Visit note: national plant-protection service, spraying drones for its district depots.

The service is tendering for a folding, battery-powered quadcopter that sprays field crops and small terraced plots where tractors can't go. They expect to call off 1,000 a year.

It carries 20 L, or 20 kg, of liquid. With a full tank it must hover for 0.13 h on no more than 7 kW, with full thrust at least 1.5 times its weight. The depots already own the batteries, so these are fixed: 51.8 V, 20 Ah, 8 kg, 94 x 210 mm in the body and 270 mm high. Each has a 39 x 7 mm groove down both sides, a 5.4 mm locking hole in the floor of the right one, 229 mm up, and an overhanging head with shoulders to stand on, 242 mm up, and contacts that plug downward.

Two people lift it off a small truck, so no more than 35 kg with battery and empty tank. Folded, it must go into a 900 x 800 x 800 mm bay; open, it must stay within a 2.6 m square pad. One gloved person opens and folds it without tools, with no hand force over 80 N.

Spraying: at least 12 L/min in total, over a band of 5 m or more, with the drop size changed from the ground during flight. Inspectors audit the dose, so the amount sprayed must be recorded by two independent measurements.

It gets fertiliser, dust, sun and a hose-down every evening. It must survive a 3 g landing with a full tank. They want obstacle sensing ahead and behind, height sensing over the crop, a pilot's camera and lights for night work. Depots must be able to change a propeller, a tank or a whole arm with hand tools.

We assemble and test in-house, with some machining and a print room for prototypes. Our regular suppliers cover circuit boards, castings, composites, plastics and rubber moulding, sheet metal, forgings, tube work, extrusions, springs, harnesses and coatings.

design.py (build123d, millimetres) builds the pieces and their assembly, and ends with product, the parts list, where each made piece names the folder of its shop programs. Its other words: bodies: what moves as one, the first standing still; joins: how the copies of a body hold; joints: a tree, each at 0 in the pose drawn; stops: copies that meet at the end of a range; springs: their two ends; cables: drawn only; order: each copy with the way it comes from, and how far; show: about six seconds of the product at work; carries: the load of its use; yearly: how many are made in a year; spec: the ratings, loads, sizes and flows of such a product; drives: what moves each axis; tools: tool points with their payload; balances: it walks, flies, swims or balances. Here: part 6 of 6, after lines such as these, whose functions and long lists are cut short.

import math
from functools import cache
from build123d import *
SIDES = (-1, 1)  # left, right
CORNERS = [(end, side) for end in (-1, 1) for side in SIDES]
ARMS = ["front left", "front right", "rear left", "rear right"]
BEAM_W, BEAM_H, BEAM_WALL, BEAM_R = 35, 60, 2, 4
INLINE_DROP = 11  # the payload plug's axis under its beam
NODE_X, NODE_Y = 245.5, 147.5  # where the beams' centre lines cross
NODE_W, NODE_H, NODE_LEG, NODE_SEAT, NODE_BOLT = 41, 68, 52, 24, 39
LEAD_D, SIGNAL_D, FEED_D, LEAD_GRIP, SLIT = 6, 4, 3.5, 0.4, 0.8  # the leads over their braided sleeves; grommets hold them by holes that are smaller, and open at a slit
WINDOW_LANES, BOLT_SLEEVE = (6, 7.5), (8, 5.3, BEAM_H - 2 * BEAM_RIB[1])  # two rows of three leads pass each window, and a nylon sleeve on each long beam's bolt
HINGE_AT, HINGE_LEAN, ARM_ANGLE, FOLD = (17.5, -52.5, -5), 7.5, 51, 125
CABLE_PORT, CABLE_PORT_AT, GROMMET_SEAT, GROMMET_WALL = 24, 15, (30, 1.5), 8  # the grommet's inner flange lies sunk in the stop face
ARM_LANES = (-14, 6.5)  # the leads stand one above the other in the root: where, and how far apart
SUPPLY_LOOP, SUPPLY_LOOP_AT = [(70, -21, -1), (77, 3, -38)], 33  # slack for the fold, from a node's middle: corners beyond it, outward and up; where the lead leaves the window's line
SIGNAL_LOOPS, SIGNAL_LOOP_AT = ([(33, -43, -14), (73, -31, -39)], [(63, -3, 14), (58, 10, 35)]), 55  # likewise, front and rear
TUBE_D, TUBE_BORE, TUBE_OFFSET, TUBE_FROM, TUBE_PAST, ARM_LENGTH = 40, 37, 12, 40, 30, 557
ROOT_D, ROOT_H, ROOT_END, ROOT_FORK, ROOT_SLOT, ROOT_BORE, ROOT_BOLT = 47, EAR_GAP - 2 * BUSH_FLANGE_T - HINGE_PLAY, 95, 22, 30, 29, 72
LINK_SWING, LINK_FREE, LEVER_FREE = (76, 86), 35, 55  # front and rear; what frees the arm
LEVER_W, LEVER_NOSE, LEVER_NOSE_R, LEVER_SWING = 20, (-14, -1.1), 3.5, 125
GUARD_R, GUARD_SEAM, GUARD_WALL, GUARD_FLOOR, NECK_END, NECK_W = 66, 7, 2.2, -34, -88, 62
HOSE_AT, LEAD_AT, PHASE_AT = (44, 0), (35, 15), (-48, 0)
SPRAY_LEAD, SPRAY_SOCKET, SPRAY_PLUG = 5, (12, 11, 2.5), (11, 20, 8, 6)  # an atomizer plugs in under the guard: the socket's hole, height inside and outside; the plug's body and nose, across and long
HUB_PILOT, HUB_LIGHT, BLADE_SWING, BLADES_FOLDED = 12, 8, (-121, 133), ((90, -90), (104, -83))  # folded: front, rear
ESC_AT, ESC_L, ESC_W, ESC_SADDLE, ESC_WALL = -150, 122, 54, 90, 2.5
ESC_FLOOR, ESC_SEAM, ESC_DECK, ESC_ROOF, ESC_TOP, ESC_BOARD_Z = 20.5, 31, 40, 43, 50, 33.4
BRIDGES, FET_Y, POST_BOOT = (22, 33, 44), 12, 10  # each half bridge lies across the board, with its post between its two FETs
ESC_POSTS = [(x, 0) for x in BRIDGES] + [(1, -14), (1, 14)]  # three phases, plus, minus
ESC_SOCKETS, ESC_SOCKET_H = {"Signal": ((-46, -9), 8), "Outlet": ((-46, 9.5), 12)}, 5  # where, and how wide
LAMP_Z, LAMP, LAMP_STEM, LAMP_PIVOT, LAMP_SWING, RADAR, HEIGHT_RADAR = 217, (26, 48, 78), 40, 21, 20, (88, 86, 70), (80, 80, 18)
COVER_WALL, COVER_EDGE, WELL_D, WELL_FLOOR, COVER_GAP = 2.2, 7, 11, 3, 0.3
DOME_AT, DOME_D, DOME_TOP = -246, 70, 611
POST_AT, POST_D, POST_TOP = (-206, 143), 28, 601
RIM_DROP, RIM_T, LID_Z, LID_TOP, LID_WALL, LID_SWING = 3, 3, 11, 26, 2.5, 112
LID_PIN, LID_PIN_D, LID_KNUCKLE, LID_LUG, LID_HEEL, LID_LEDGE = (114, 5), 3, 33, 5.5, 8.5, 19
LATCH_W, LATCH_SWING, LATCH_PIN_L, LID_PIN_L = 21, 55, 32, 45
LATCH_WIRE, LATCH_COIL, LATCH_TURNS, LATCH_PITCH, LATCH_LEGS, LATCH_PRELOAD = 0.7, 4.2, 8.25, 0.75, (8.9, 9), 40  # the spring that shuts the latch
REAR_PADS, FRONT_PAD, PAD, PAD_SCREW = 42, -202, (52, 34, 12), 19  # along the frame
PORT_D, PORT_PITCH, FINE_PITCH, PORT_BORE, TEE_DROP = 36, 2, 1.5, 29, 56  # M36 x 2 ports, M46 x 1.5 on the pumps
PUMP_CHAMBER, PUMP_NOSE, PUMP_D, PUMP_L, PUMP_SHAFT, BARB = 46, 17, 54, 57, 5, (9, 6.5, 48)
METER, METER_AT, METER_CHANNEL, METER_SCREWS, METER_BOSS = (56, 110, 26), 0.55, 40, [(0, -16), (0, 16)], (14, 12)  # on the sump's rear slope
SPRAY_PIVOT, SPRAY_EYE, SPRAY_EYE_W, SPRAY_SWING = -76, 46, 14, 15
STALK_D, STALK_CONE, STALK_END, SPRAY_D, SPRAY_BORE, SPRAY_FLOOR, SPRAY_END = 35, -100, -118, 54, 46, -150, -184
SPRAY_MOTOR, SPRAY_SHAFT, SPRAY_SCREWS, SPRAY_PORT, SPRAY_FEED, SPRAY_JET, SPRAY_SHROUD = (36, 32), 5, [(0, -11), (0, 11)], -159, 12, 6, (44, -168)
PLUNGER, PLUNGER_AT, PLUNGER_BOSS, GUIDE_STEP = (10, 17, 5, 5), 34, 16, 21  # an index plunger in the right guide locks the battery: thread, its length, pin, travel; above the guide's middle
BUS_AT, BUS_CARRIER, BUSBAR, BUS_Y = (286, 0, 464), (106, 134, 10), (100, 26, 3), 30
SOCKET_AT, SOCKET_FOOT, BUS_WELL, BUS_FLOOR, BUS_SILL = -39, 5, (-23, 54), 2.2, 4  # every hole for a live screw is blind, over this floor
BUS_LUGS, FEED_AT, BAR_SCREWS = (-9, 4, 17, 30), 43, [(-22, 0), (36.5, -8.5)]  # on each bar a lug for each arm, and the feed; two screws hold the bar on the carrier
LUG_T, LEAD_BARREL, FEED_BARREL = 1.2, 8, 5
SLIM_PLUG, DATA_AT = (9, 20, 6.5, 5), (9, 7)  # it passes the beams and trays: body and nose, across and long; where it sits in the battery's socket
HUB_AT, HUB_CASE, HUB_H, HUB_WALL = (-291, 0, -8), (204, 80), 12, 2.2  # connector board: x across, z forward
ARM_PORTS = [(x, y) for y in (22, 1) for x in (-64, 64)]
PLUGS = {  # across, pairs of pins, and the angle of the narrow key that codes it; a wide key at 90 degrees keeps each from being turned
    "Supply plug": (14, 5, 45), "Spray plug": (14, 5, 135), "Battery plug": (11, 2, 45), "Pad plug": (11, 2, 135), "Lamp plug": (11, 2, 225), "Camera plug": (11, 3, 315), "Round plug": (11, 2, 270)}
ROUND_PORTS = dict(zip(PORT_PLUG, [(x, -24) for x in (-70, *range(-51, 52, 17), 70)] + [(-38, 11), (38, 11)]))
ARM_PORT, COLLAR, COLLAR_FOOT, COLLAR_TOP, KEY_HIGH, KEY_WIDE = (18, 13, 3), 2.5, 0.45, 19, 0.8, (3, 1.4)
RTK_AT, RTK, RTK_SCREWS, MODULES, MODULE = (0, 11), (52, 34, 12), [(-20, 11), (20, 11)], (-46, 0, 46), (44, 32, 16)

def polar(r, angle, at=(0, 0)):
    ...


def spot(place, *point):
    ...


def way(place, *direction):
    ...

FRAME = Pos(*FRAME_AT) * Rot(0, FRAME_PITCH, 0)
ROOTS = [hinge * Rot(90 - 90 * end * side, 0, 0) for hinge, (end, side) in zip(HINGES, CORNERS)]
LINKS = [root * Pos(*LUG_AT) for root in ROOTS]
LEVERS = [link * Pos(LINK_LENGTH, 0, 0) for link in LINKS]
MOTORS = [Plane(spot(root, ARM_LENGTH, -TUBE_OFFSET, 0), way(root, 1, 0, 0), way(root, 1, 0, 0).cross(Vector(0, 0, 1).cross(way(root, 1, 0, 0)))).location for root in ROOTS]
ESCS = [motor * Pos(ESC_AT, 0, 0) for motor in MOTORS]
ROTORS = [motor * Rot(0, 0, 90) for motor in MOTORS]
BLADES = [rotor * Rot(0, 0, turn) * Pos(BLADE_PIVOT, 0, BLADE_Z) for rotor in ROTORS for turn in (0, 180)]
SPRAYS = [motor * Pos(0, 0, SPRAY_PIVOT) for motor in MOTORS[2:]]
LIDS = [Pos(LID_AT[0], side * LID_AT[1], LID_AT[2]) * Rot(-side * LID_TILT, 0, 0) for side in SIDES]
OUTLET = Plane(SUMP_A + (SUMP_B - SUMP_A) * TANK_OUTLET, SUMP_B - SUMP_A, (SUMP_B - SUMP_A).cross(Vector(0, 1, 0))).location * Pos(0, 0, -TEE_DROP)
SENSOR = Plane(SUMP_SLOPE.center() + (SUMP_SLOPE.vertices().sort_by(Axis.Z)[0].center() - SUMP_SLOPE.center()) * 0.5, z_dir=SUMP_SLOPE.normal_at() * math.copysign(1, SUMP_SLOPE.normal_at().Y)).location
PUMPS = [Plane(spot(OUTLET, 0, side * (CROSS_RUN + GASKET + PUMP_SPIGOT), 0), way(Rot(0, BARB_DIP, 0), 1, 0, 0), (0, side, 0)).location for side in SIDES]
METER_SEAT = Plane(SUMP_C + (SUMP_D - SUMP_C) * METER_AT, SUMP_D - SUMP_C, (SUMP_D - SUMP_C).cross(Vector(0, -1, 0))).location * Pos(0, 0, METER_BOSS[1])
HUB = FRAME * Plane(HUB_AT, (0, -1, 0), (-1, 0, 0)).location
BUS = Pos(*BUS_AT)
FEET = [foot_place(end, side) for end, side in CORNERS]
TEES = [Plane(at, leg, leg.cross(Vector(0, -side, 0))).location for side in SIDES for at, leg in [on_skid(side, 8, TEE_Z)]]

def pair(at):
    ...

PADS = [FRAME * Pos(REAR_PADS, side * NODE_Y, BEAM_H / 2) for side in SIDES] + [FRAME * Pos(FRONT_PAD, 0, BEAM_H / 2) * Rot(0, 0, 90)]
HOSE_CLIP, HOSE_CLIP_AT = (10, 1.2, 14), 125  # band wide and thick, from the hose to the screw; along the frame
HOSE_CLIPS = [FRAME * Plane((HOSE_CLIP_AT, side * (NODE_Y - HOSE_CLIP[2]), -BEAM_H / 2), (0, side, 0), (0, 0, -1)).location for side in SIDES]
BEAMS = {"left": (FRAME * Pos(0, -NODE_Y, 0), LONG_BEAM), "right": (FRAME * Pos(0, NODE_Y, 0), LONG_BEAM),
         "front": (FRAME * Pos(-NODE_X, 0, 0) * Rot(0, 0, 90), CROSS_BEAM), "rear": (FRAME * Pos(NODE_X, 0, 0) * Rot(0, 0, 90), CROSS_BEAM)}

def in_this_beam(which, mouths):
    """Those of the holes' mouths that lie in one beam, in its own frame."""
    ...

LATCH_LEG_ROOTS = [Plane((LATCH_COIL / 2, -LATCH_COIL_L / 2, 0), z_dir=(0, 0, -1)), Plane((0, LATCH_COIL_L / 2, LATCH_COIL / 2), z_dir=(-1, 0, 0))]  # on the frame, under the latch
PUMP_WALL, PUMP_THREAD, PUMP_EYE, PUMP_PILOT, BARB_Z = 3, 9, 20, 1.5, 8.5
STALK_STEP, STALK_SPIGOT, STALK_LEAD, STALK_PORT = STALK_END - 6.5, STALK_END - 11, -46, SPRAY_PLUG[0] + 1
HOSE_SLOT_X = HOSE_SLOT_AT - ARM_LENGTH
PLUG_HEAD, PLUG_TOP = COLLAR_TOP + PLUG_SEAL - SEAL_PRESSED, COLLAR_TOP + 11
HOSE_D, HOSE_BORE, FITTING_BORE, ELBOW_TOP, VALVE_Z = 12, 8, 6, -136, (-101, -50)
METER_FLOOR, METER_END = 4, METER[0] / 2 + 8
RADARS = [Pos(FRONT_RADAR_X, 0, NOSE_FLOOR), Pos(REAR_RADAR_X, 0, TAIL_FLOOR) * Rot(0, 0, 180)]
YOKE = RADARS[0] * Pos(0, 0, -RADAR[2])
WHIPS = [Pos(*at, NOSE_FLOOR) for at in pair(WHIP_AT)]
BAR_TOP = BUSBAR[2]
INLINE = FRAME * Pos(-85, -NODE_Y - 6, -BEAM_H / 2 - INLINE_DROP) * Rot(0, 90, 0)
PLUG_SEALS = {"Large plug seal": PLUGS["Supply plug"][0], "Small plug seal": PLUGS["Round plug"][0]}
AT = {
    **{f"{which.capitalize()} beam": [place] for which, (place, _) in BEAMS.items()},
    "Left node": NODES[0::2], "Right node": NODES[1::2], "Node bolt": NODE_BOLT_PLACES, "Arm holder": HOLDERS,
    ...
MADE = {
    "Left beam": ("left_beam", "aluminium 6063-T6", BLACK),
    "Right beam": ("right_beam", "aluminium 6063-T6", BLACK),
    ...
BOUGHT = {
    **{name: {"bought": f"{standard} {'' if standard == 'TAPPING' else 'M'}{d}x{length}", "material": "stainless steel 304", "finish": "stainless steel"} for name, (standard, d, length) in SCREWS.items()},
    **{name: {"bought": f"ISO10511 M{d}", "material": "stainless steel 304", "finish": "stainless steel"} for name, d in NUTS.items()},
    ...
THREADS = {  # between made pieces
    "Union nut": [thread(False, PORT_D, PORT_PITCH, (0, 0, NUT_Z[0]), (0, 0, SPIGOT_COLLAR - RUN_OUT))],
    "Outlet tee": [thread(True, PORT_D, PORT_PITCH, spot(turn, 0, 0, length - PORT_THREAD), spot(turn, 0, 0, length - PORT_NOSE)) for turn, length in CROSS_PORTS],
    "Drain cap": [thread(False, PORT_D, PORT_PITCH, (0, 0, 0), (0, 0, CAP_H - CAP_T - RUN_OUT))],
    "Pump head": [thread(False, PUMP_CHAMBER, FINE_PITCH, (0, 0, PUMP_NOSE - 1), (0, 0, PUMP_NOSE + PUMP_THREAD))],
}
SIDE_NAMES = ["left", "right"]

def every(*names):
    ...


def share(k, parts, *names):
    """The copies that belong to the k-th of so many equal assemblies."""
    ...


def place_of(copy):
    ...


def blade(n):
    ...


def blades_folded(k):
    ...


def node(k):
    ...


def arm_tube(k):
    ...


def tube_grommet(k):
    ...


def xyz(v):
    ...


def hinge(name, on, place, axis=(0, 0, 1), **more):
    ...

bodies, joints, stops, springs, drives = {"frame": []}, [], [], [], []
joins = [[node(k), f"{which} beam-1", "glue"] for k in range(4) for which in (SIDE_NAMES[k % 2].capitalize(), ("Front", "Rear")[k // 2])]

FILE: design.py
for k, arm in enumerate(ARMS):
    n, (end, side) = k + 1, CORNERS[k]
    mine = lambda *names: share(k, 4, *names)
    bodies[f"{arm} arm"] = mine("Arm root", "Hinge bush", "Stop buffer", "Root grommet", "Port grommet", "Root bolt", "Root nut", "Lever keeper", "Controller tray", "Controller clamp", "Controller case", "Controller board", "Lamp lens", "Post terminal",
                                "Signal socket", "Signal plug", "Outlet socket", "Outlet plug", "Gap pad", "Board screw", "Potting", "Controller screw", "Motor base", "Motor clamp", "Motor guard",
                                "Deck sleeve", "Motor screw", "Saddle screw", "Strap screw", "Motor foot", "Stator", "Wave washer", "Bearing outer ring") + [arm_tube(k), tube_grommet(k)]
    bodies[f"{arm} arm"] += share(k, 2, "Guard screw") if end < 0 else share(k - 2, 2, "Atomizer bracket", "Bracket screw", "Pivot bolt", "Pivot washer", "Pivot spring", "Pivot nut", "Atomizer socket", "Atomizer plug")
    bodies[f"{arm} link"], bodies[f"{arm} lever"] = mine("Lock link", "Lever washer", "Lever bolt", "Lever nut"), mine("Lock lever")
    bodies[f"{arm} rotor"] = mine("Motor shaft", "Motor bell", "Magnet ring", "Bearing inner ring", "Bearing spacer", "Shaft washer", "Shaft screw", "Hub spacer", "Hub plate", "Hub screw", "Hub bridge", "Blade sleeve", "Blade washer", "Thrust washer", "Blade spring", "Blade bolt", "Nut washer", "Blade nut")
    unlocked = {f"{arm} lever": LEVER_FREE, f"{arm} link": LINK_FREE, **blades_folded(k)}
    joints += [hinge(f"{arm} arm", "frame", ROOTS[k], range=[0, FOLD], after=unlocked, holds_by=[f"Lock lever-{n}", f"Arm root-{n}"]),
               hinge(f"{arm} link", "frame", LINKS[k], (0, 0, -1), range=[0, LINK_SWING[end > 0]], after={f"{arm} lever": LEVER_FREE}, holds_by=[f"Lock lever-{n}", f"Arm root-{n}"]),
               hinge(f"{arm} lever", f"{arm} link", LEVERS[k], (0, 0, -1), range=[0, LEVER_SWING], holds_by=[f"Lever keeper-{n}", f"Lock lever-{n}"]),
               hinge(f"{arm} rotor", f"{arm} arm", ROTORS[k], (0, 0, -end * side))]
    for b in (0, 1):
        bodies[f"{arm} blade {b + 1}"] = [blade(2 * k + b)]
        joints.append(hinge(f"{arm} blade {b + 1}", f"{arm} rotor", BLADES[2 * k + b], range=sorted(end * side * a for a in BLADE_SWING), holds_by=[f"Thrust washer-{2 * k + b + 1}", blade(2 * k + b)]))
    stops += [{"joint": f"{arm} arm", "at": 0, "between": [mine("Stop buffer")[0], node(k)]}, {"joint": f"{arm} arm", "at": FOLD, "between": [arm_tube(k), f"Arm holder-{n}"]}]
    drives.append({"joint": f"{arm} rotor", "by": [f"Stator-{n}", f"Magnet ring-{n}"], "rated": 5.6, "peak": 10, "speed": 4920 * 6})  # 95 rpm a volt, without load
    joins += [[f"{a}-{n}", f"{b}-{n}", how] for a, b, how in (
        ("Potting", "Controller case", "glue"), ("Potting", "Controller board", "glue"), ("Lamp lens", "Controller case", "glue"),
        ("Signal socket", "Controller board", "solder"), ("Outlet socket", "Controller board", "solder"), ("Signal plug", "Signal socket", "press"), ("Outlet plug", "Outlet socket", "press"),
        ("Stator", "Motor foot", "glue"), ("Magnet ring", "Motor bell", "glue"), ("Motor shaft", "Motor bell", "press"), ("Shaft screw", "Motor shaft", "glue"), ("Root grommet", "Arm root", "press"))]
    joins += [[copy, f"{host}-{n}", how] for name, host, how in (("Hinge bush", "Arm root", "press"), ("Stop buffer", "Arm root", "glue"), ("Post terminal", "Controller board", "solder"), ("Gap pad", "Controller board", "glue"), ("Deck sleeve", "Motor base", "press"),
                                                                  ("Bearing inner ring", "Motor shaft", "press"), ("Hub screw", "Motor bell", "glue"), ("Motor screw", "Motor foot", "glue")) for copy in mine(name)]
    joins += [[f"{name}-{n}", arm_tube(k), "clamp"] for name in ("Controller clamp", "Controller tray", "Motor clamp", "Motor base")]
    joins += [[arm_tube(k), f"Arm root-{n}", "glue"], [f"Lever keeper-{n}", arm_tube(k), "press"], [tube_grommet(k), arm_tube(k), "press"], [f"Port grommet-{n}", arm_tube(k), "press"], [mine("Bearing outer ring")[0], f"Motor foot-{n}", "press"]]
    joins += [[f"Foot-{n}", f"Skid-{k % 2 + 1}", "clamp"], [f"Grommet-{n}", node(k), "press"], [f"Window grommet-{n}", node(k), "press"]]
for k, name in enumerate(SIDE_NAMES):
    n = k + 1
    mine = lambda *names: share(k, 2, *names)
    bodies[f"{name} atomizer"] = mine("Atomizer stalk", "Lead grommet", "Atomizer housing", "Disc motor", "Shaft seal", "Sealing washer", "Disc motor screw", "Stalk seal", "Stalk screw", "Elbow", "Elbow nut", "Elbow seal", "Short hose", "Check valve")
    bodies[f"{name} disc"], bodies[f"{name} pump"] = mine("Disc shaft", "Spray disc", "Disc screw"), mine("Pump shaft", "Impeller", "Impeller screw")
    bodies[f"{name} lid"], bodies[f"{name} latch"], bodies[f"{name} lamp"] = mine("Lid", "Breather valve"), mine("Lid latch"), mine("Lamp")
    joints += [hinge(f"{name} atomizer", f"rear {name} arm", SPRAYS[k], (0, 1, 0), range=[-SPRAY_SWING, SPRAY_SWING], holds_by=[f"Atomizer stalk-{n}", f"Atomizer bracket-{n}"]),
               hinge(f"{name} disc", f"{name} atomizer", SPRAYS[k]), hinge(f"{name} pump", "frame", PUMPS[k], (0, 0, -1)),
               hinge(f"{name} lamp", "frame", AT["Lamp"][k], (0, 1, 0), range=[-LAMP_SWING, LAMP_SWING], holds_by=mine("Lamp foot", "Lamp")),
               hinge(f"{name} latch", "frame", AT["Lid latch"][k], (0, -1, 0), range=[0, LATCH_SWING]),
               hinge(f"{name} lid", "frame", LIDS[k] * Pos(LID_PIN[0], 0, LID_PIN[1]), (0, 1, 0), range=[0, LID_SWING], after={f"{name} latch": LATCH_SWING}, holds_by=[f"Lid latch-{n}", f"Lid-{n}"])]
    tips = [xyz(spot(AT["Latch spring"][k] * root.location, 0, 0, leg)) for root, leg in zip(LATCH_LEG_ROOTS, LATCH_LEGS)]
    springs.append({"copy": f"Latch spring-{n}", "from": ["frame", tips[0]], "to": [f"{name} latch", tips[1]]})
    stops.append({"joint": f"{name} latch", "at": 0, "between": [f"Lid latch-{n}", f"Lid frame-{n}"]})
    drives += [{"joint": f"{name} disc", "by": [f"Disc motor-{n}", f"Disc shaft-{n}"], "rated": 0.12, "peak": 0.24, "speed": 16000 * 6},
               {"joint": f"{name} pump", "by": [f"Pump motor-{n}", f"Pump shaft-{n}"], "rated": 0.07, "peak": 0.15, "speed": 8000 * 6}]
    joins += [[f"{a}-{n}", f"{b}-{n}", how] for a, b, how in (
        ("Shaft seal", "Atomizer housing", "press"), ("Short hose", "Elbow", "press"), ("Short hose", "Check valve", "press"), ("Impeller screw", "Pump shaft", "glue"), ("Lid pin", "Lid frame", "press"),
        ("Latch pin", "Lid frame", "press"), ("Lid seal", "Lid frame", "press"), ("Disc screw", "Disc shaft", "glue"), ("Tee cap", "Skid", "clamp"), ("Tee body", "Skid", "clamp"),
        ("Lead grommet", "Atomizer stalk", "press"), ("Atomizer plug", "Atomizer socket", "press"), ("Pump spigot", "Pump head", "weld"))]
    joins += [[copy, f"{host}-{n}", how] for name, host, how in (("Disc motor screw", "Disc motor", "glue"), ("Breather valve", "Lid", "snap")) for copy in mine(name)]
    joins += [[f"Meter boss-{n}", "Tank-1", "weld"], [f"Atomizer socket-{n}", f"Motor guard-{n + 2}", "snap"]]
    joins += [[f"Lid frame-{n}", "Tank-1", "weld"], [f"Tee cap-{n}", "Cross tube-1", "clamp"], [f"Tee body-{n}", "Cross tube-1", "clamp"], [f"RTK antenna-{n}", "Nose cover-1", "glue"], ["Battery-1", f"Battery guide-{n}", "rests"]]
bodies["battery lock"] = ["Plunger pin-1"]
joints.append({**hinge("battery lock", "frame", AT["Plunger pin"][0], range=[0, PLUNGER[3]], holds_by=["Plunger body-1", "Plunger pin-1"]), "type": "slide"})
bodies["camera"] = ["Camera-1"]
joints.append(hinge("camera", "frame", AT["Camera"][0], (0, -1, 0), range=[-15, 90]))
drives.append({"joint": "camera", "by": ["Camera yoke-1", "Camera-1"], "rated": 0.05, "peak": 0.12, "speed": 90})
joins += [[clip, tube, "clamp"] for k, tube in enumerate(("Skid-1", "Skid-2", "Cross tube-1")) for clip in (f"Tube clip-{k + 1}", every("Lamp foot", "Height radar")[k])]
joins += [[copy, host, "press"] for host, inserts in (("Nose cover-1", share(0, 2, "Cover insert")), ("Tail cover-1", share(1, 2, "Cover insert"))) for copy in inserts]  # melted in
joins += [[copy, "Board case-1", "snap"] for copy in every("Arm plug", *PLUGS)] + [["Port cap-1", "Board case-1", "press"], ["Case back-1", "Board case-1", "glue"]]
joins += [[copy, f"{which.capitalize()} beam-1", "crimp"] for copy in every("Rivet nut") for which in BEAMS if in_this_beam(which, [place_of(copy)])]
joins += [["Tank-1", pad, "rests"] for pad in every("Weighing pad")]
joins += [[plug, host, "press"] for plug, host in zip(every("Slim plug"), every("Radar", "Height radar", "Battery socket"))]
joins += [["Outlet spigot-1", "Outlet saddle-1", "weld"], ["Outlet saddle-1", "Tank-1", "weld"], ["Level sensor-1", "Tank-1", "snap"], ["Satellite antenna-1", "Nose cover-1", "glue"], ["Payload plug-1", "Left beam-1", "glue"]]
joins += [["Busbar boot-1", "Busbar carrier-1", "press"], ["Battery-1", "Battery socket-1", "press"]]  # the socket's contacts are sprung


# Order of assembly
def put(names, along=(0, 0, 1), travel=40, on=None):
    """One step a copy; each comes from the direction along, in its own frame or in the frame on."""
    return [{"put": copy if isinstance(copy, list) else [copy], "from": xyz(way(on or place_of(copy[0] if isinstance(copy, list) else copy), *along)), "travel": travel} for copy in names]


def first(copy):
    return [{"put": copy if isinstance(copy, list) else [copy]}]


def group(name, steps, on, along, travel):
    return [{"group": name, "steps": steps}, *put(["@" + name], along, travel, on)]


X, Y, Z, WORLD = Vector(1, 0, 0), Vector(0, 1, 0), Vector(0, 0, 1), Location()


def long_beam_steps(s):
    sleeves = [step for k, toward in ((s, -X), (s + 2, X)) for step in put([f"Bolt sleeve-{k + 1}"], toward, 25, FRAME)]
    return group(f"{SIDE_NAMES[s]} beam", first(f"{SIDE_NAMES[s].capitalize()} beam-1") + sleeves, FRAME, X, 40)


def gear_steps(s):
    steps = first(f"Skid-{s + 1}")
    for k in (s, s + 2):
        mine = lambda *names: share(k, 4, *names)
        steps += put([f"{ARMS[k].capitalize()} socket-1"], Z, 70) + put(mine("Leg bolt", "Leg nut"), Z, 45) + put(mine("Foot"), -Z) + put(mine("Foot sleeve"), Z, 30, FEET[k]) + put(mine("Foot bolt", "Foot nut"))
    return group(f"{SIDE_NAMES[s]} gear", steps, FRAME, -Z, 60)


def clip_steps(k, unit_steps):
    return unit_steps + put(share(k, 3, "Tube clip"), Z, 25) + put(share(k, 3, "Clip screw"))


HUNG_AT = 15  # an arm goes into its clevis a little folded, and is then opened on to its buffers


def arm_steps(k):
    mine = lambda *names: share(k, 4, *names)
    rings = [list(p) for p in zip(mine("Bearing outer ring"), mine("Bearing inner ring"))]
    controller = first(mine("Controller board")) + put(mine("Post terminal", "Signal socket", "Outlet socket"), -Z, 10) + put(mine("Gap pad", "Controller case", "Lamp lens", "Board screw"), Z, 25)
    controller += [{"put": mine("Potting"), "in_place": "poured"}] + put(mine("Signal plug", "Outlet plug"), -Z, 10)
    bell = first(mine("Motor bell")) + put(mine("Motor shaft"), Z, 50) + put(mine("Magnet ring"), -Z)
    motor = first(mine("Motor foot")) + put(rings[:1], -Z, 20) + put(mine("Bearing spacer", "Wave washer") + rings[1:], Z, 20) + put(mine("Stator"), Z, 30) + group(f"{ARMS[k]} bell", bell, MOTORS[k], Z, 50) + put(mine("Shaft washer", "Shaft screw"), Z, 15)
    motor += group(f"{ARMS[k]} base", first(mine("Motor base")) + put(mine("Deck sleeve"), -Z, 35), MOTORS[k], -Z, 20) + put(mine("Motor screw"), Z, 45)
    steps = first(arm_tube(k)) + put(mine("Lever keeper"), -Z, 160) + put([tube_grommet(k)] + mine("Port grommet"), -Z, 10) + put(mine("Arm root"), -X, 70)
    steps += put(mine("Hinge bush", "Stop buffer"), Z, 15) + put(mine("Root grommet"), -Z, 60) + put(mine("Root bolt", "Root nut"), Z, 60)
    steps += put(mine("Controller tray"), Z, 30) + put(mine("Controller clamp"), -Z) + put(mine("Strap screw"), Z, 30) + group(f"{ARMS[k]} controller", controller, ESCS[k], Z, 30) + put(mine("Controller screw"), Z, 30)
    steps += group(f"{ARMS[k]} motor", motor, MOTORS[k], Z, 30) + put(mine("Motor clamp"), -Z) + put(mine("Saddle screw"), Z, 35)
    steps += put(mine("Motor guard"), -Z, 50) if k < 2 else group(f"{ARMS[k]} guard", first(mine("Motor guard")) + put(share(k - 2, 2, "Atomizer socket"), Z, 50), MOTORS[k], -Z, 50)
    steps += put(share(k, 2, "Guard screw"), Z, 25) if k < 2 else put(share(k - 2, 2, "Atomizer bracket"), -Z, 20) + put(share(k - 2, 2, "Bracket screw"), Z, 25)
    lever = {"put": mine("Lock lever"), "path": [xyz(way(ROOTS[k], 12, 0, 0)), xyz(way(ROOTS[k], 0, -45, 0))]}
    arm = group(f"{ARMS[k]} arm", steps, ROOTS[k] * Rot(0, 0, HUNG_AT), X, 90)
    arm[-1]["turn"] = {"at": xyz(ROOTS[k].position), "axis": xyz(way(ROOTS[k], *Z)), "angle": HUNG_AT}
    return (arm + put(mine("Hinge nut", "Link nut", "Hinge washer", "Link washer"), Z, 25) + put(mine("Hinge bolt"), Z, 85)
            + put(mine("Lock link"), -Y) + put(mine("Link bolt"), Z, 65) + [lever] + put(mine("Lever washer", "Lever bolt", "Lever nut")))


def atomizer_steps(s):
    mine = lambda *names: share(s, 2, *names)
    steps = first(mine("Atomizer housing")) + group(f"{SIDE_NAMES[s]} elbow", first(mine("Elbow", "Elbow nut")) + put(mine("Elbow seal"), -Z, 15), SPRAYS[s], X, 15) + put(mine("Shaft seal"), -Z, 25)
    steps += put([mine("Disc motor", "Disc shaft")], Z, 85) + put(mine("Sealing washer", "Disc motor screw"), Z, 45) + put(mine("Spray disc"), -Z, 15) + put(mine("Disc screw"), Z, 15)
    steps += group(f"{SIDE_NAMES[s]} stalk", first(mine("Atomizer stalk")) + put(mine("Stalk seal"), -Z, 10) + put(mine("Lead grommet"), Z, 20), SPRAYS[s], Z, 20)
    steps += put(mine("Stalk screw"), Z, 10) + put(mine("Short hose", "Check valve"), Z, 15)
    return group(f"{SIDE_NAMES[s]} atomizer", steps, SPRAYS[s], -Y, 60) + put(mine("Pivot bolt", "Pivot washer", "Pivot spring", "Pivot nut"), Z, 35) + put(mine("Atomizer plug"), Z, 10)


def propeller_steps(k):
    mine = lambda *names: share(k, 4, *names)
    stack = mine("Blade sleeve", "Blade washer") + [blade(2 * k), blade(2 * k + 1)] + mine("Thrust washer", "Blade spring", "Hub bridge")
    steps = first(mine("Hub plate")) + put(stack, Z, 25, ROTORS[k]) + put(mine("Blade bolt", "Nut washer", "Blade nut"))
    return put(mine("Hub spacer"), Z, 20) + group(f"{ARMS[k]} propeller", steps, ROTORS[k], Z, 20) + put(mine("Hub screw"), Z, 50)


def tank_steps():
    nuts = every("Union nut")
    steps = first("Tank-1") + group("spigot", first("Outlet spigot-1") + put(nuts[:1] + every("Outlet saddle"), Z, 35), OUTLET, -Z, 40) + put(every("Level sensor"), -Z) + put(every("Meter boss", "Flow meter", "Meter screw"), Z, 35)
    steps += put(every("Lid frame", "Lid seal", "Lid", "Breather valve"), Z, 30)
    pumps = first("Outlet tee-1") + put(every("Port gasket"), Z, 10)
    for s, side in enumerate(SIDE_NAMES):
        mine = lambda *names: share(s, 2, *names)
        steps += group(f"{side} latch", first(mine("Lid latch")) + put(mine("Latch spring"), -Z, 15), LIDS[s], -X, 20) + put(mine("Lid pin", "Latch pin"), Z, 50)
        rotor = first(mine("Pump motor", "Pump shaft")) + put(mine("Impeller", "Impeller screw"), Z, 15)
        pump = first(mine("Pump spigot")) + put([nuts[s + 1]], Z, 25) + put(mine("Pump head", "Pump gasket"), Z, 20) + group(f"{side} impeller", rotor, PUMPS[s], Z, 30)
        pumps += group(f"{side} pump", pump, PUMPS[s], Z, 25)
    return group("tank", steps + group("pumps", pumps, OUTLET, -Z, 30) + put(every("Strainer"), -Z, 80) + put(every("Drain cap"), Z, 25), WORLD, Z, 480)


def cover_steps(k, end):
    return first(f"{end} cover-1") + put(share(k, 2, "Cover insert"), Z, 130) + put(every(f"{end} standoff"), -Z, 130)


board = (first("Board case-1") + put(every("Connector board", "Case back", "Module gasket", "Power module", "Flight controller", "Radio module"), -Z, 45) + put(every("Module screw"), Z, 40)
         + put(every("RTK gasket"), Z, 25, HUB) + put(every("RTK module", "RTK screw"), Z, 25))
bus = first("Busbar carrier-1") + put(every("Socket nut", "Lug nut", "Busbar", "Bar screw", "Battery socket", "Socket washer", "Socket screw", "Cable lug", "Feed fuse", "Feed lug", "Lug washer", "Lug screw"), Z, 45, BUS)
nose_tray = (first("Nose tray-1") + put(["Radar-1"] + every("Whip antenna"), -Z, 20) + put(share(0, 2, "Radar screw") + every("Antenna nut") + ["Slim plug-1"], Z, 60)
             + put([["Camera yoke-1", "Camera-1"]], -Z, 20) + put(every("Camera screw")))
tail_tray = first("Tail tray-1") + put(["Radar-2"], -Z, 20) + put(share(1, 2, "Radar screw") + ["Slim plug-2"], Z, 60)
order = [
    *first("Front beam-1"), *put([node(0)], -Y, 40, FRAME), *put([node(1)], Y, 40, FRAME), *long_beam_steps(0), *long_beam_steps(1),
    *group("rear frame", first("Rear beam-1") + put([node(2)], -Y, 40, FRAME) + put([node(3)], Y, 40, FRAME), FRAME, X, 40),
    *put(every("Rivet nut"), Z, 15), *gear_steps(0), *gear_steps(1), *put(every("Node bolt"), Z, 80), *put(every("Grommet"), -Z, 70), *put(every("Window grommet"), Z, 12),
    *put(["Tee body-1", "Tee cap-2"], Z, 30), *put(["Cross tube-1"], Z, 30, TEES[0]), *put(["Tee cap-1", "Tee body-2"], Z, 30), *put(every("Tee screw"), Z, 25),
    *[step for s in (0, 1) for step in clip_steps(s, put([share(s, 2, "Lamp foot", "Lamp")], Z, 20))], *clip_steps(2, put(every("Height radar"), Z, 20)),
    *put(every("Arm holder"), -X), *put(every("Holder screw"), Z, 90), *put(every("Pad bracket"), X), *put(every("Angle screw"), Z, 50),
    *put(every("Weighing pad", "Pad screw", "Front pad screw"), Z, 30), *put(every("Battery guide", "Guide screw"), Z, 45),
    *put([every("Plunger body", "Plunger pin")], Z, 30), *put(every("Hose clip", "Hose screw"), Z, 20),
    *group("busbars", bus, WORLD, Z, 50), *put(every("Carrier screw"), Z, 40, WORLD), *put(every("Slim plug")[2:], Z, 8), *put(every("Busbar boot"), Z, 55),
    *[step for k in range(4) for step in arm_steps(k)],
    *group("connector board", board, HUB, Z, 50), *put(every("Case screw"), Z, 60), *put(every("Arm plug seal", *PLUG_SEALS, "Arm plug", *PLUGS, "Port cap"), Z, 25),
    {"group": "nose tray", "steps": nose_tray}, {"put": ["@nose tray"], "path": [[0, 0, -22], [-260, 0, 0]]}, *group("tail tray", tail_tray, WORLD, -Z, 60), *put(every("Tray screw"), -Z, 70, WORLD),
    *group("nose cover", cover_steps(0, "Nose") + put(every("RTK antenna", "Satellite antenna"), -Z, 140), WORLD, Z, 180), *group("tail cover", cover_steps(1, "Tail"), WORLD, Z, 150),
    *put(every("Cover screw"), Z, 100, WORLD), *put(every("Tie screw"), Z, 20),
    *tank_steps(), *put(every("Payload plug"), -Y, 40, WORLD), *atomizer_steps(0), *atomizer_steps(1), *[step for k in range(4) for step in propeller_steps(k)],
    {**put(["Battery-1"], Z, 300)[0], "aside": {"Plunger pin-1": [0, PLUNGER[3], 0]}},
]


# Rails
#   51.8 V, 135 A in a laden hover and 290 A peak: battery (switch, precharge, fuse) > socket > two busbars of 78 mm2 > a red and a black 6 mm2 lead, each on a lug of its own, to each speed controller (32 A, 70 A peak)
#   each speed controller > three 8 mm2 phase leads > its motor (56 A in a laden hover, 100 A peak)
#   51.8 V, 9.6 A peak: busbar's 20 A fuse > 2.5 mm2 pair > connector board, with a fuse each for the power module (1.3 A, fused at 3), the sensors' converters (0.6 A, at 1.5), the pumps (6.1 A peak, at 8) and the lamps (1.6 A, at 3)
#   51.8 V, 4.9 A rated and 9.7 A peak at 80 %: each rear speed controller's outlet (fused at 12, three pins a pole) > socket in the guard > its atomizer
#   12 V, 5 A: power module > connector board > flight controller, radio and RTK (0.92 A), and the pads' 5 V regulator, which limits at 0.15 A; no outside lead hangs on this rail
#   12 V, 1 A each, from three short-proof converters on the connector board: front radar and camera (0.83 A); rear and height radars, satellite antenna and service port (0.77 A); level sensor and flow meter (0.2 A)
# Drives and inputs
#   rotor motors: a speed controller each, sensorless, no brake; commanded through the arm plugs by a CAN bus of their own, with a PWM line each as the backup
#   disc motors: drivers built in, four cores each (supply, speed and its return) from the rear controllers' outlets
#   pump motors (drivers built in) and flow meter: the spray CAN bus; level sensor: 12 V and an input of its own; all by way of the payload plug
#   camera and its servo, three radars, three weighing pads, battery data, antennas: a lead each to the connector board or its modules
# Stop: the battery's switch cuts all rails; the remote's motor stop disarms the controllers
# The three pads' leads join in one plug, and so do the two lamps'; they are drawn one by one from that plug
# Leads in beams and arms wear braided nylon sleeves, and are drawn over them
# Each arm's leads slide through the clevis's grommet as it folds; each has its slack in a loop under a cover, between that grommet and the last thing that grips it
# Each hose hangs free from its clip to the slot in the tube, and folds to a loop of about 38 radius
RED, BLACK_LEAD, HOSE = "#b3261e plastic", "black rubber", "#dcdce4 plastic"


def cable(d, finish, *runs):
    """Each run is a body, a place and the corners that lie in it; a corner is bent at three diameters where its straights allow."""
    corners = [(body, spot(place, *point)) for body, place, *points in runs for point in points]
    legs = [b - a for (_, a), (_, b) in zip(corners, corners[1:])]
    through = [[corners[0][0], xyz(corners[0][1]), xyz(legs[0].normalized())]]
    for k, ((body, corner), back, on) in enumerate(zip(corners[1:], legs, legs[1:])):
        room = min(back.length * (0.9 if k == 0 else 0.48), on.length * (0.9 if k == len(legs) - 2 else 0.48))
        reach = min(max(3.5 * d * math.tan(math.radians(back.get_angle(on)) / 2), 2 * d), room)
        through += [[body, xyz(corner + leg.normalized() * reach * sign), xyz(leg.normalized())] for leg, sign in ((back, -1), (on, 1))]
    return {"d": d, "finish": finish, "through": through + [[corners[-1][0], xyz(corners[-1][1]), xyz(legs[-1].normalized())]]}


def fixed(place, *points):
    return ("frame", place, *points)


def in_beam(side, lane, toward, start=42, stop=42):
    """Through both nodes' windows and a long beam, aft (toward = 1) or forward; lane is (outward, up). The rows part round each bolt, and close up between the rivet nuts."""
    (across, up), bolt = WINDOW_LANES, NODE_X - NODE_BOLT
    inward = [(NODE_X + 6, across), (bolt + 8, across + 2), (bolt - 8, across + 2), (bolt - 34, across / 2)]
    run = [(-x, y) for x, y in [(NODE_X + start, across)] + inward] + inward[::-1] + [(NODE_X + stop, across)]
    return fixed(FRAME, *[(toward * x, side * (NODE_Y + lane[0] * y), lane[1] * up) for x, y in run])


def into_arm(k, lane, *end):
    """Through the clevis's port, the root and the tube, and up into the speed controller."""
    (y, pitch), arm, past_bolt = ARM_LANES, f"{ARMS[k]} arm", -TUBE_OFFSET - 9.5
    up = CORNERS[k][0] * CORNERS[k][1] * lane * pitch
    return [fixed(ROOTS[k], (CABLE_PORT_AT, -66, up), (CABLE_PORT_AT, y, up)), (arm, ROOTS[k], (TUBE_FROM + 10, y, up), (ROOT_BOLT - 4, past_bolt, up), (110, past_bolt, up)), (arm, ESCS[k], (-110, lane * pitch, 9), *end)]


def slack_loop(k, corners, lane=0):
    """Under the cover, on the way to an arm's clevis; the arm draws it in as it folds."""
    end, side = CORNERS[k]
    return fixed(FRAME, *[(end * (NODE_X + x), side * (NODE_Y + y), z + lane * WINDOW_LANES[1]) for x, y, z in corners])


def from_lug(x, pole, side, barrel=LEAD_BARREL):
    """Off a busbar, and under the carrier where it has to change sides."""
    out, lane = [(x, pole * y, BAR_TOP + barrel / 2) for y in (BUS_Y + 20, 92)], x + pole * (LEAD_D / 2 + 0.25)
    return fixed(BUS, *out, *([(x / 2 + 8, side * 114, -22)] if pole == side else [(lane, pole * 92, -30), (lane, side * 100, -36)]))


def in_loop(x, side):
    """Off a busbar and aft over the other leads, round which it turns down to the clevis."""
    z = BAR_TOP + LEAD_BARREL / 2
    return fixed(BUS, (x, side * (BUS_Y + 20), z), (x, side * 106, z), (FEED_AT, side * 100, 19), (FEED_AT, side * 129, -24))


def from_plug(port, *points):
    x, y = ROUND_PORTS[port]
    return fixed(HUB, (x, y, PLUG_TOP), (x, y, COLLAR_TOP + 30), *points)


def to_slim_plug(k, straight=14):
    return fixed(AT["Slim plug"][k], (0, 0, SLIM_PLUG[1] + straight), (0, 0, SLIM_PLUG[1]))


def under_nose(side, y):
    """Out between the nose tray and the front beam."""
    return fixed(WORLD, (-300, side * y, 470), (-255, side * (y + 8), 479), (-198, side * (y + 12), 479))


(SIGNAL_AT, _), (OUTLET_AT, _) = ESC_SOCKETS.values()
PLUG_LEAD = ESC_BOARD_Z - ESC_SOCKET_H - 2.4
cables = []
for k, (end, side) in enumerate(CORNERS):
    arm, aft = f"{ARMS[k]} arm", end > 0
    for pole, finish in zip(SIDES, (RED, BLACK_LEAD)):
        along = [] if aft else [in_beam(side, (1, pole), -1, 46, SUPPLY_LOOP_AT), slack_loop(k, SUPPLY_LOOP, pole)]
        lug, y = BUS_LUGS[2 * (pole != side) + (not aft)], pole * ARM_LANES[1]
        start = in_loop(lug, side) if aft and pole == side else from_lug(lug, pole, side)
        cables.append(cable(LEAD_D, finish, start, *along, *into_arm(k, pole, (-36, y, 9), (-18, y, 27), (ESC_POSTS[3][0] - 4, pole * 12, 27.5))))
    x, y = -side * ARM_PORTS[1][0], ARM_PORTS[2 * aft][1]
    plug = fixed(HUB, (x - side * 16, y, COLLAR_TOP + 5), (x - side * 50, y, COLLAR_TOP + (3 if aft else -2)))
    cables.append(cable(SIGNAL_D, BLACK_LEAD, plug, *([in_beam(side, (1, 0), 1, stop=SIGNAL_LOOP_AT)] if aft else []), slack_loop(k, SIGNAL_LOOPS[aft]), *into_arm(k, 0, (-80, 0, 1.5), (-12, 0, 1.5), (-12, 0, PLUG_LEAD), (SIGNAL_AT[0] + 4.5, SIGNAL_AT[1], PLUG_LEAD))))
    for x, lane in zip(BRIDGES, (-1, 1, 0)):
        u, v = polar(3.3, 120 * lane, PHASE_AT)
        past = [(x + 2.7, lane * 3.5, 27), (x + 8, lane * 8.2, 27), (ESC_L / 2 + 1, lane * 8.2, 27)] if lane else [(x + 4.5, 0, 27), (ESC_L / 2 + 1, 0, 27)]
        cables.append(cable(5.5, BLACK_LEAD, (arm, ESCS[k], *past), (arm, MOTORS[k], (u + 4, v, 23), (u, v, 42.5))))
for s, side in enumerate(SIDES):
    k, spray = s + 2, f"{SIDE_NAMES[s]} atomizer"
    arm, channel, clipped = f"{ARMS[k]} arm", (-side * METER_CHANNEL, METER[2] / 2), HOSE_D / 2 + HOSE_CLIP[1]
    cables += [
        cable(HOSE_D, HOSE, fixed(PUMPS[s], (BARB[2], 9, BARB_Z), (BARB[2] + 15, 9, BARB_Z)), fixed(METER_SEAT, (-METER_END - 30, *channel), (-METER_END - 11, *channel))),
        cable(HOSE_D, HOSE, fixed(METER_SEAT, (METER_END + 11, *channel), (METER_END + 37, *channel)), fixed(HOSE_CLIPS[s], (0, -side * 46, clipped), (0, side * 24, clipped)),
              (arm, MOTORS[k], (HOSE_SLOT_X - 90, 0, -75), (HOSE_SLOT_X + 9, 0, -11), (-200, 0, -11), (*HOSE_AT, -5), (*HOSE_AT, -60)), (spray, SPRAYS[s], (*HOSE_AT, VALVE_Z[1] + 11))),
        cable(SPRAY_LEAD, BLACK_LEAD, (arm, ESCS[k], (OUTLET_AT[0] + 4.5, OUTLET_AT[1], PLUG_LEAD), (-26, 1, PLUG_LEAD), (-10, 1, 8)),
              (arm, MOTORS[k], (0, 11, 5), (38, 13, 6), (*LEAD_AT, GUARD_FLOOR + SPRAY_SOCKET[1]))),
        cable(SPRAY_LEAD, BLACK_LEAD, (arm, AT["Atomizer plug"][s], (0, 0, SPRAY_PLUG[1]), (0, 0, SPRAY_PLUG[1] + 18)),
              (spray, SPRAYS[s], (26, 26, -26), (0, 42, STALK_LEAD), (0, 3, STALK_LEAD), (0, -6, STALK_LEAD - 16), (0, 0, SPRAY_FLOOR + SPRAY_MOTOR[1]))),
        cable(4, BLACK_LEAD, fixed(INLINE, (0, 0, 45), (0, 0, 70)), fixed(WORLD, (10, -130, 345), (-15, -110, 200), *[(-35, -70, 165), (-35, 100, 185)] * s), fixed(PUMPS[s], (55, 0, 60), (PUMP_D / 2, 0, 60))),
        cable(3.5, BLACK_LEAD, from_plug("Lamps", (0, -34, 44)), under_nose(side, 82), fixed(WORLD, (-196, side * 128, 440), (-217, side * 146, 380), (-300, side * 158, 262)), (f"{SIDE_NAMES[s]} lamp", AT["Lamp"][s], (LAMP[0] / 2 + 14, 0, 0), (LAMP[0] / 2, 0, 0))),
        cable(3, BLACK_LEAD, from_plug("Weighing pads", (-30, 50, 44), (-side * 50, 48, -20)), fixed(FRAME, (-205, side * 75, 38), (-150, side * 130, 38), (0, side * 136, 38)), fixed(PADS[s], (-14, -side * 10, 8))),
        cable(2.5, BLACK_LEAD, fixed(HUB, (-side * RTK[0] / 2, RTK_AT[1] + 11, HUB_H + 6), (-side * 46, 42, HUB_H + 8), (-side * 70, 50, -12)), fixed(WORLD, (-235, side * 70, 559), (*pair(POST_AT)[s], 556), (*pair(POST_AT)[s], POST_TOP - COVER_WALL - 30))),
        cable(2.5, BLACK_LEAD, fixed(WHIPS[s], (0, 0, 9), (0, 0, 28)), fixed(HUB, (MODULES[2] + 13 + side * 4, -52, -8), (MODULES[2] + 13 + side * 4, -5, -8))),
    ]
cables += [cable(FEED_D, finish, from_lug(FEED_AT, pole, 1, FEED_BARREL), in_beam(1, (-1, (pole + 1) / 2), -1), fixed(HUB, (*ROUND_PORTS["Supply"], COLLAR_TOP + 30), (*ROUND_PORTS["Supply"], PLUG_TOP))) for pole, finish in zip(SIDES, (RED, BLACK_LEAD))]

cables += [
    cable(FEED_D, BLACK_LEAD, from_plug("Battery data"), in_beam(1, (-1, -1), 1), fixed(BUS, (40, 90, -52), (70, DATA_AT[0], -30), *[(x, DATA_AT[0], BUS_SILL + FEED_D / 2) for x in (70, 35)]), to_slim_plug(3)),
    cable(3, BLACK_LEAD, from_plug("Weighing pads", (-30, 50, 44), (0, 48, -20)), fixed(PADS[2], (0, PAD[1] / 2 + 10, 8), (0, PAD[1] / 2 - 2, 8))),
    cable(4, BLACK_LEAD, from_plug("Front radar"), to_slim_plug(0)),
    cable(3.5, BLACK_LEAD, from_plug("Camera"), fixed(WORLD, (-300, 0, 466), (-250, 0, 460), (-250, 0, 365)), fixed(YOKE, (45, 0, -1.5), (28, 0, -1.5))),
    cable(6, BLACK_LEAD, from_plug("Payload"), under_nose(-1, 76), fixed(FRAME, (-160, -NODE_Y - 6, -BEAM_H / 2 - INLINE_DROP)), fixed(INLINE, (0, 0, -45))),
    cable(4, BLACK_LEAD, from_plug("Rear radar", (90, -20, COLLAR_TOP + 26)), in_beam(-1, (-1, -1), 1), fixed(RADARS[1], (-10, 50, 45)), to_slim_plug(1, 22)),
    cable(4, BLACK_LEAD, from_plug("Height radar"), in_beam(-1, (-1, 1), 1), fixed(WORLD, (335, -58, 410), (335, -58, 300)), to_slim_plug(2, 18)),
    cable(3, BLACK_LEAD, from_plug("Satellite antenna", (-20, 56, 30)), fixed(WORLD, (DOME_AT, 0, 575), (DOME_AT, 0, DOME_TOP - COVER_WALL - 12))),
    cable(3, BLACK_LEAD, fixed(INLINE, (0, 0, 45), (0, 0, 66)), fixed(WORLD, (-5, -126, 340)), fixed(SENSOR, (0, 0, -30), (0, 0, -13))),
    cable(3.5, BLACK_LEAD, fixed(INLINE, (0, 0, 45), (0, 0, 74)), fixed(WORLD, (45, -132, 335)), fixed(METER_SEAT, (0, METER[1] / 2 + 45, METER[2] / 2), (0, METER[1] / 2, METER[2] / 2))),
]


def all_arms(**moves):
    return {f"{arm} {joint}": value for arm in ARMS for joint, value in moves.items()}


def both(**moves):
    return {f"{side} {joint}": value for side in SIDE_NAMES for joint, value in moves.items()}


product = {
    "name": "Folding 20 L spraying quadcopter",
    "yearly": 1000,
    "pieces": {**{name: {"folder": folder, "material": material, "finish": finish, **({"threads": THREADS[name]} if name in THREADS else {})} for name, (folder, material, finish) in MADE.items()}, **BOUGHT},
    "bodies": bodies, "joins": joins, "joints": joints, "stops": stops, "springs": springs, "drives": drives, "cables": cables, "order": order,
    "tools": [{"on": "Tank-1", "at": [-10, 0, 460], "payload_kg": 20}],
    "carries": [{"on": ["Tank-1"], "newtons": 200}],
    "balances": True,
    "show": [
        {"move": both(latch=LATCH_SWING), "seconds": 0.2}, {"move": both(lid=LID_SWING), "seconds": 0.5}, {"move": both(lid=0), "seconds": 0.5}, {"move": both(latch=0), "seconds": 0.2},
        {"move": {**all_arms(rotor=1080), **both(disc=2160, pump=1440), "camera": 60}, "light": True, "seconds": 2.4, "steady": True},
        {"move": {**{joint: angle for k in range(4) for joint, angle in blades_folded(k).items()}, **all_arms(lever=LEVER_FREE), "camera": 0}, "seconds": 0.7}, {"move": all_arms(link=LINK_FREE), "seconds": 0.3},
        {"move": {f"{arm} arm": FOLD for arm in ARMS[2:]}, "seconds": 0.9}, {"move": {f"{arm} arm": FOLD for arm in ARMS[:2]}, "seconds": 0.9},
        {"move": all_arms(link=0), "seconds": 0.2}, {"move": all_arms(lever=0), "seconds": 0.2},
    ],
    "spec": {"grams": 31500, "volts": 51.8, "watts": 7000, "run_hours": 0.13,
             "loads": [{"on": f"Hub plate-{n}", "newtons": 210, "way": xyz(way(ROTORS[n - 1], 0, 0, 1))} for n in (1, 4)],  # a rotor's full thrust
             "flows": [{"of": "water", "bar": 1.5, "bore": 5.5, "in": xyz(spot(OUTLET, 0, 0, TEE_DROP - 2)), "out": xyz(spot(pump, BARB[2] - 2, 9, BARB_Z))} for pump in PUMPS]},
}
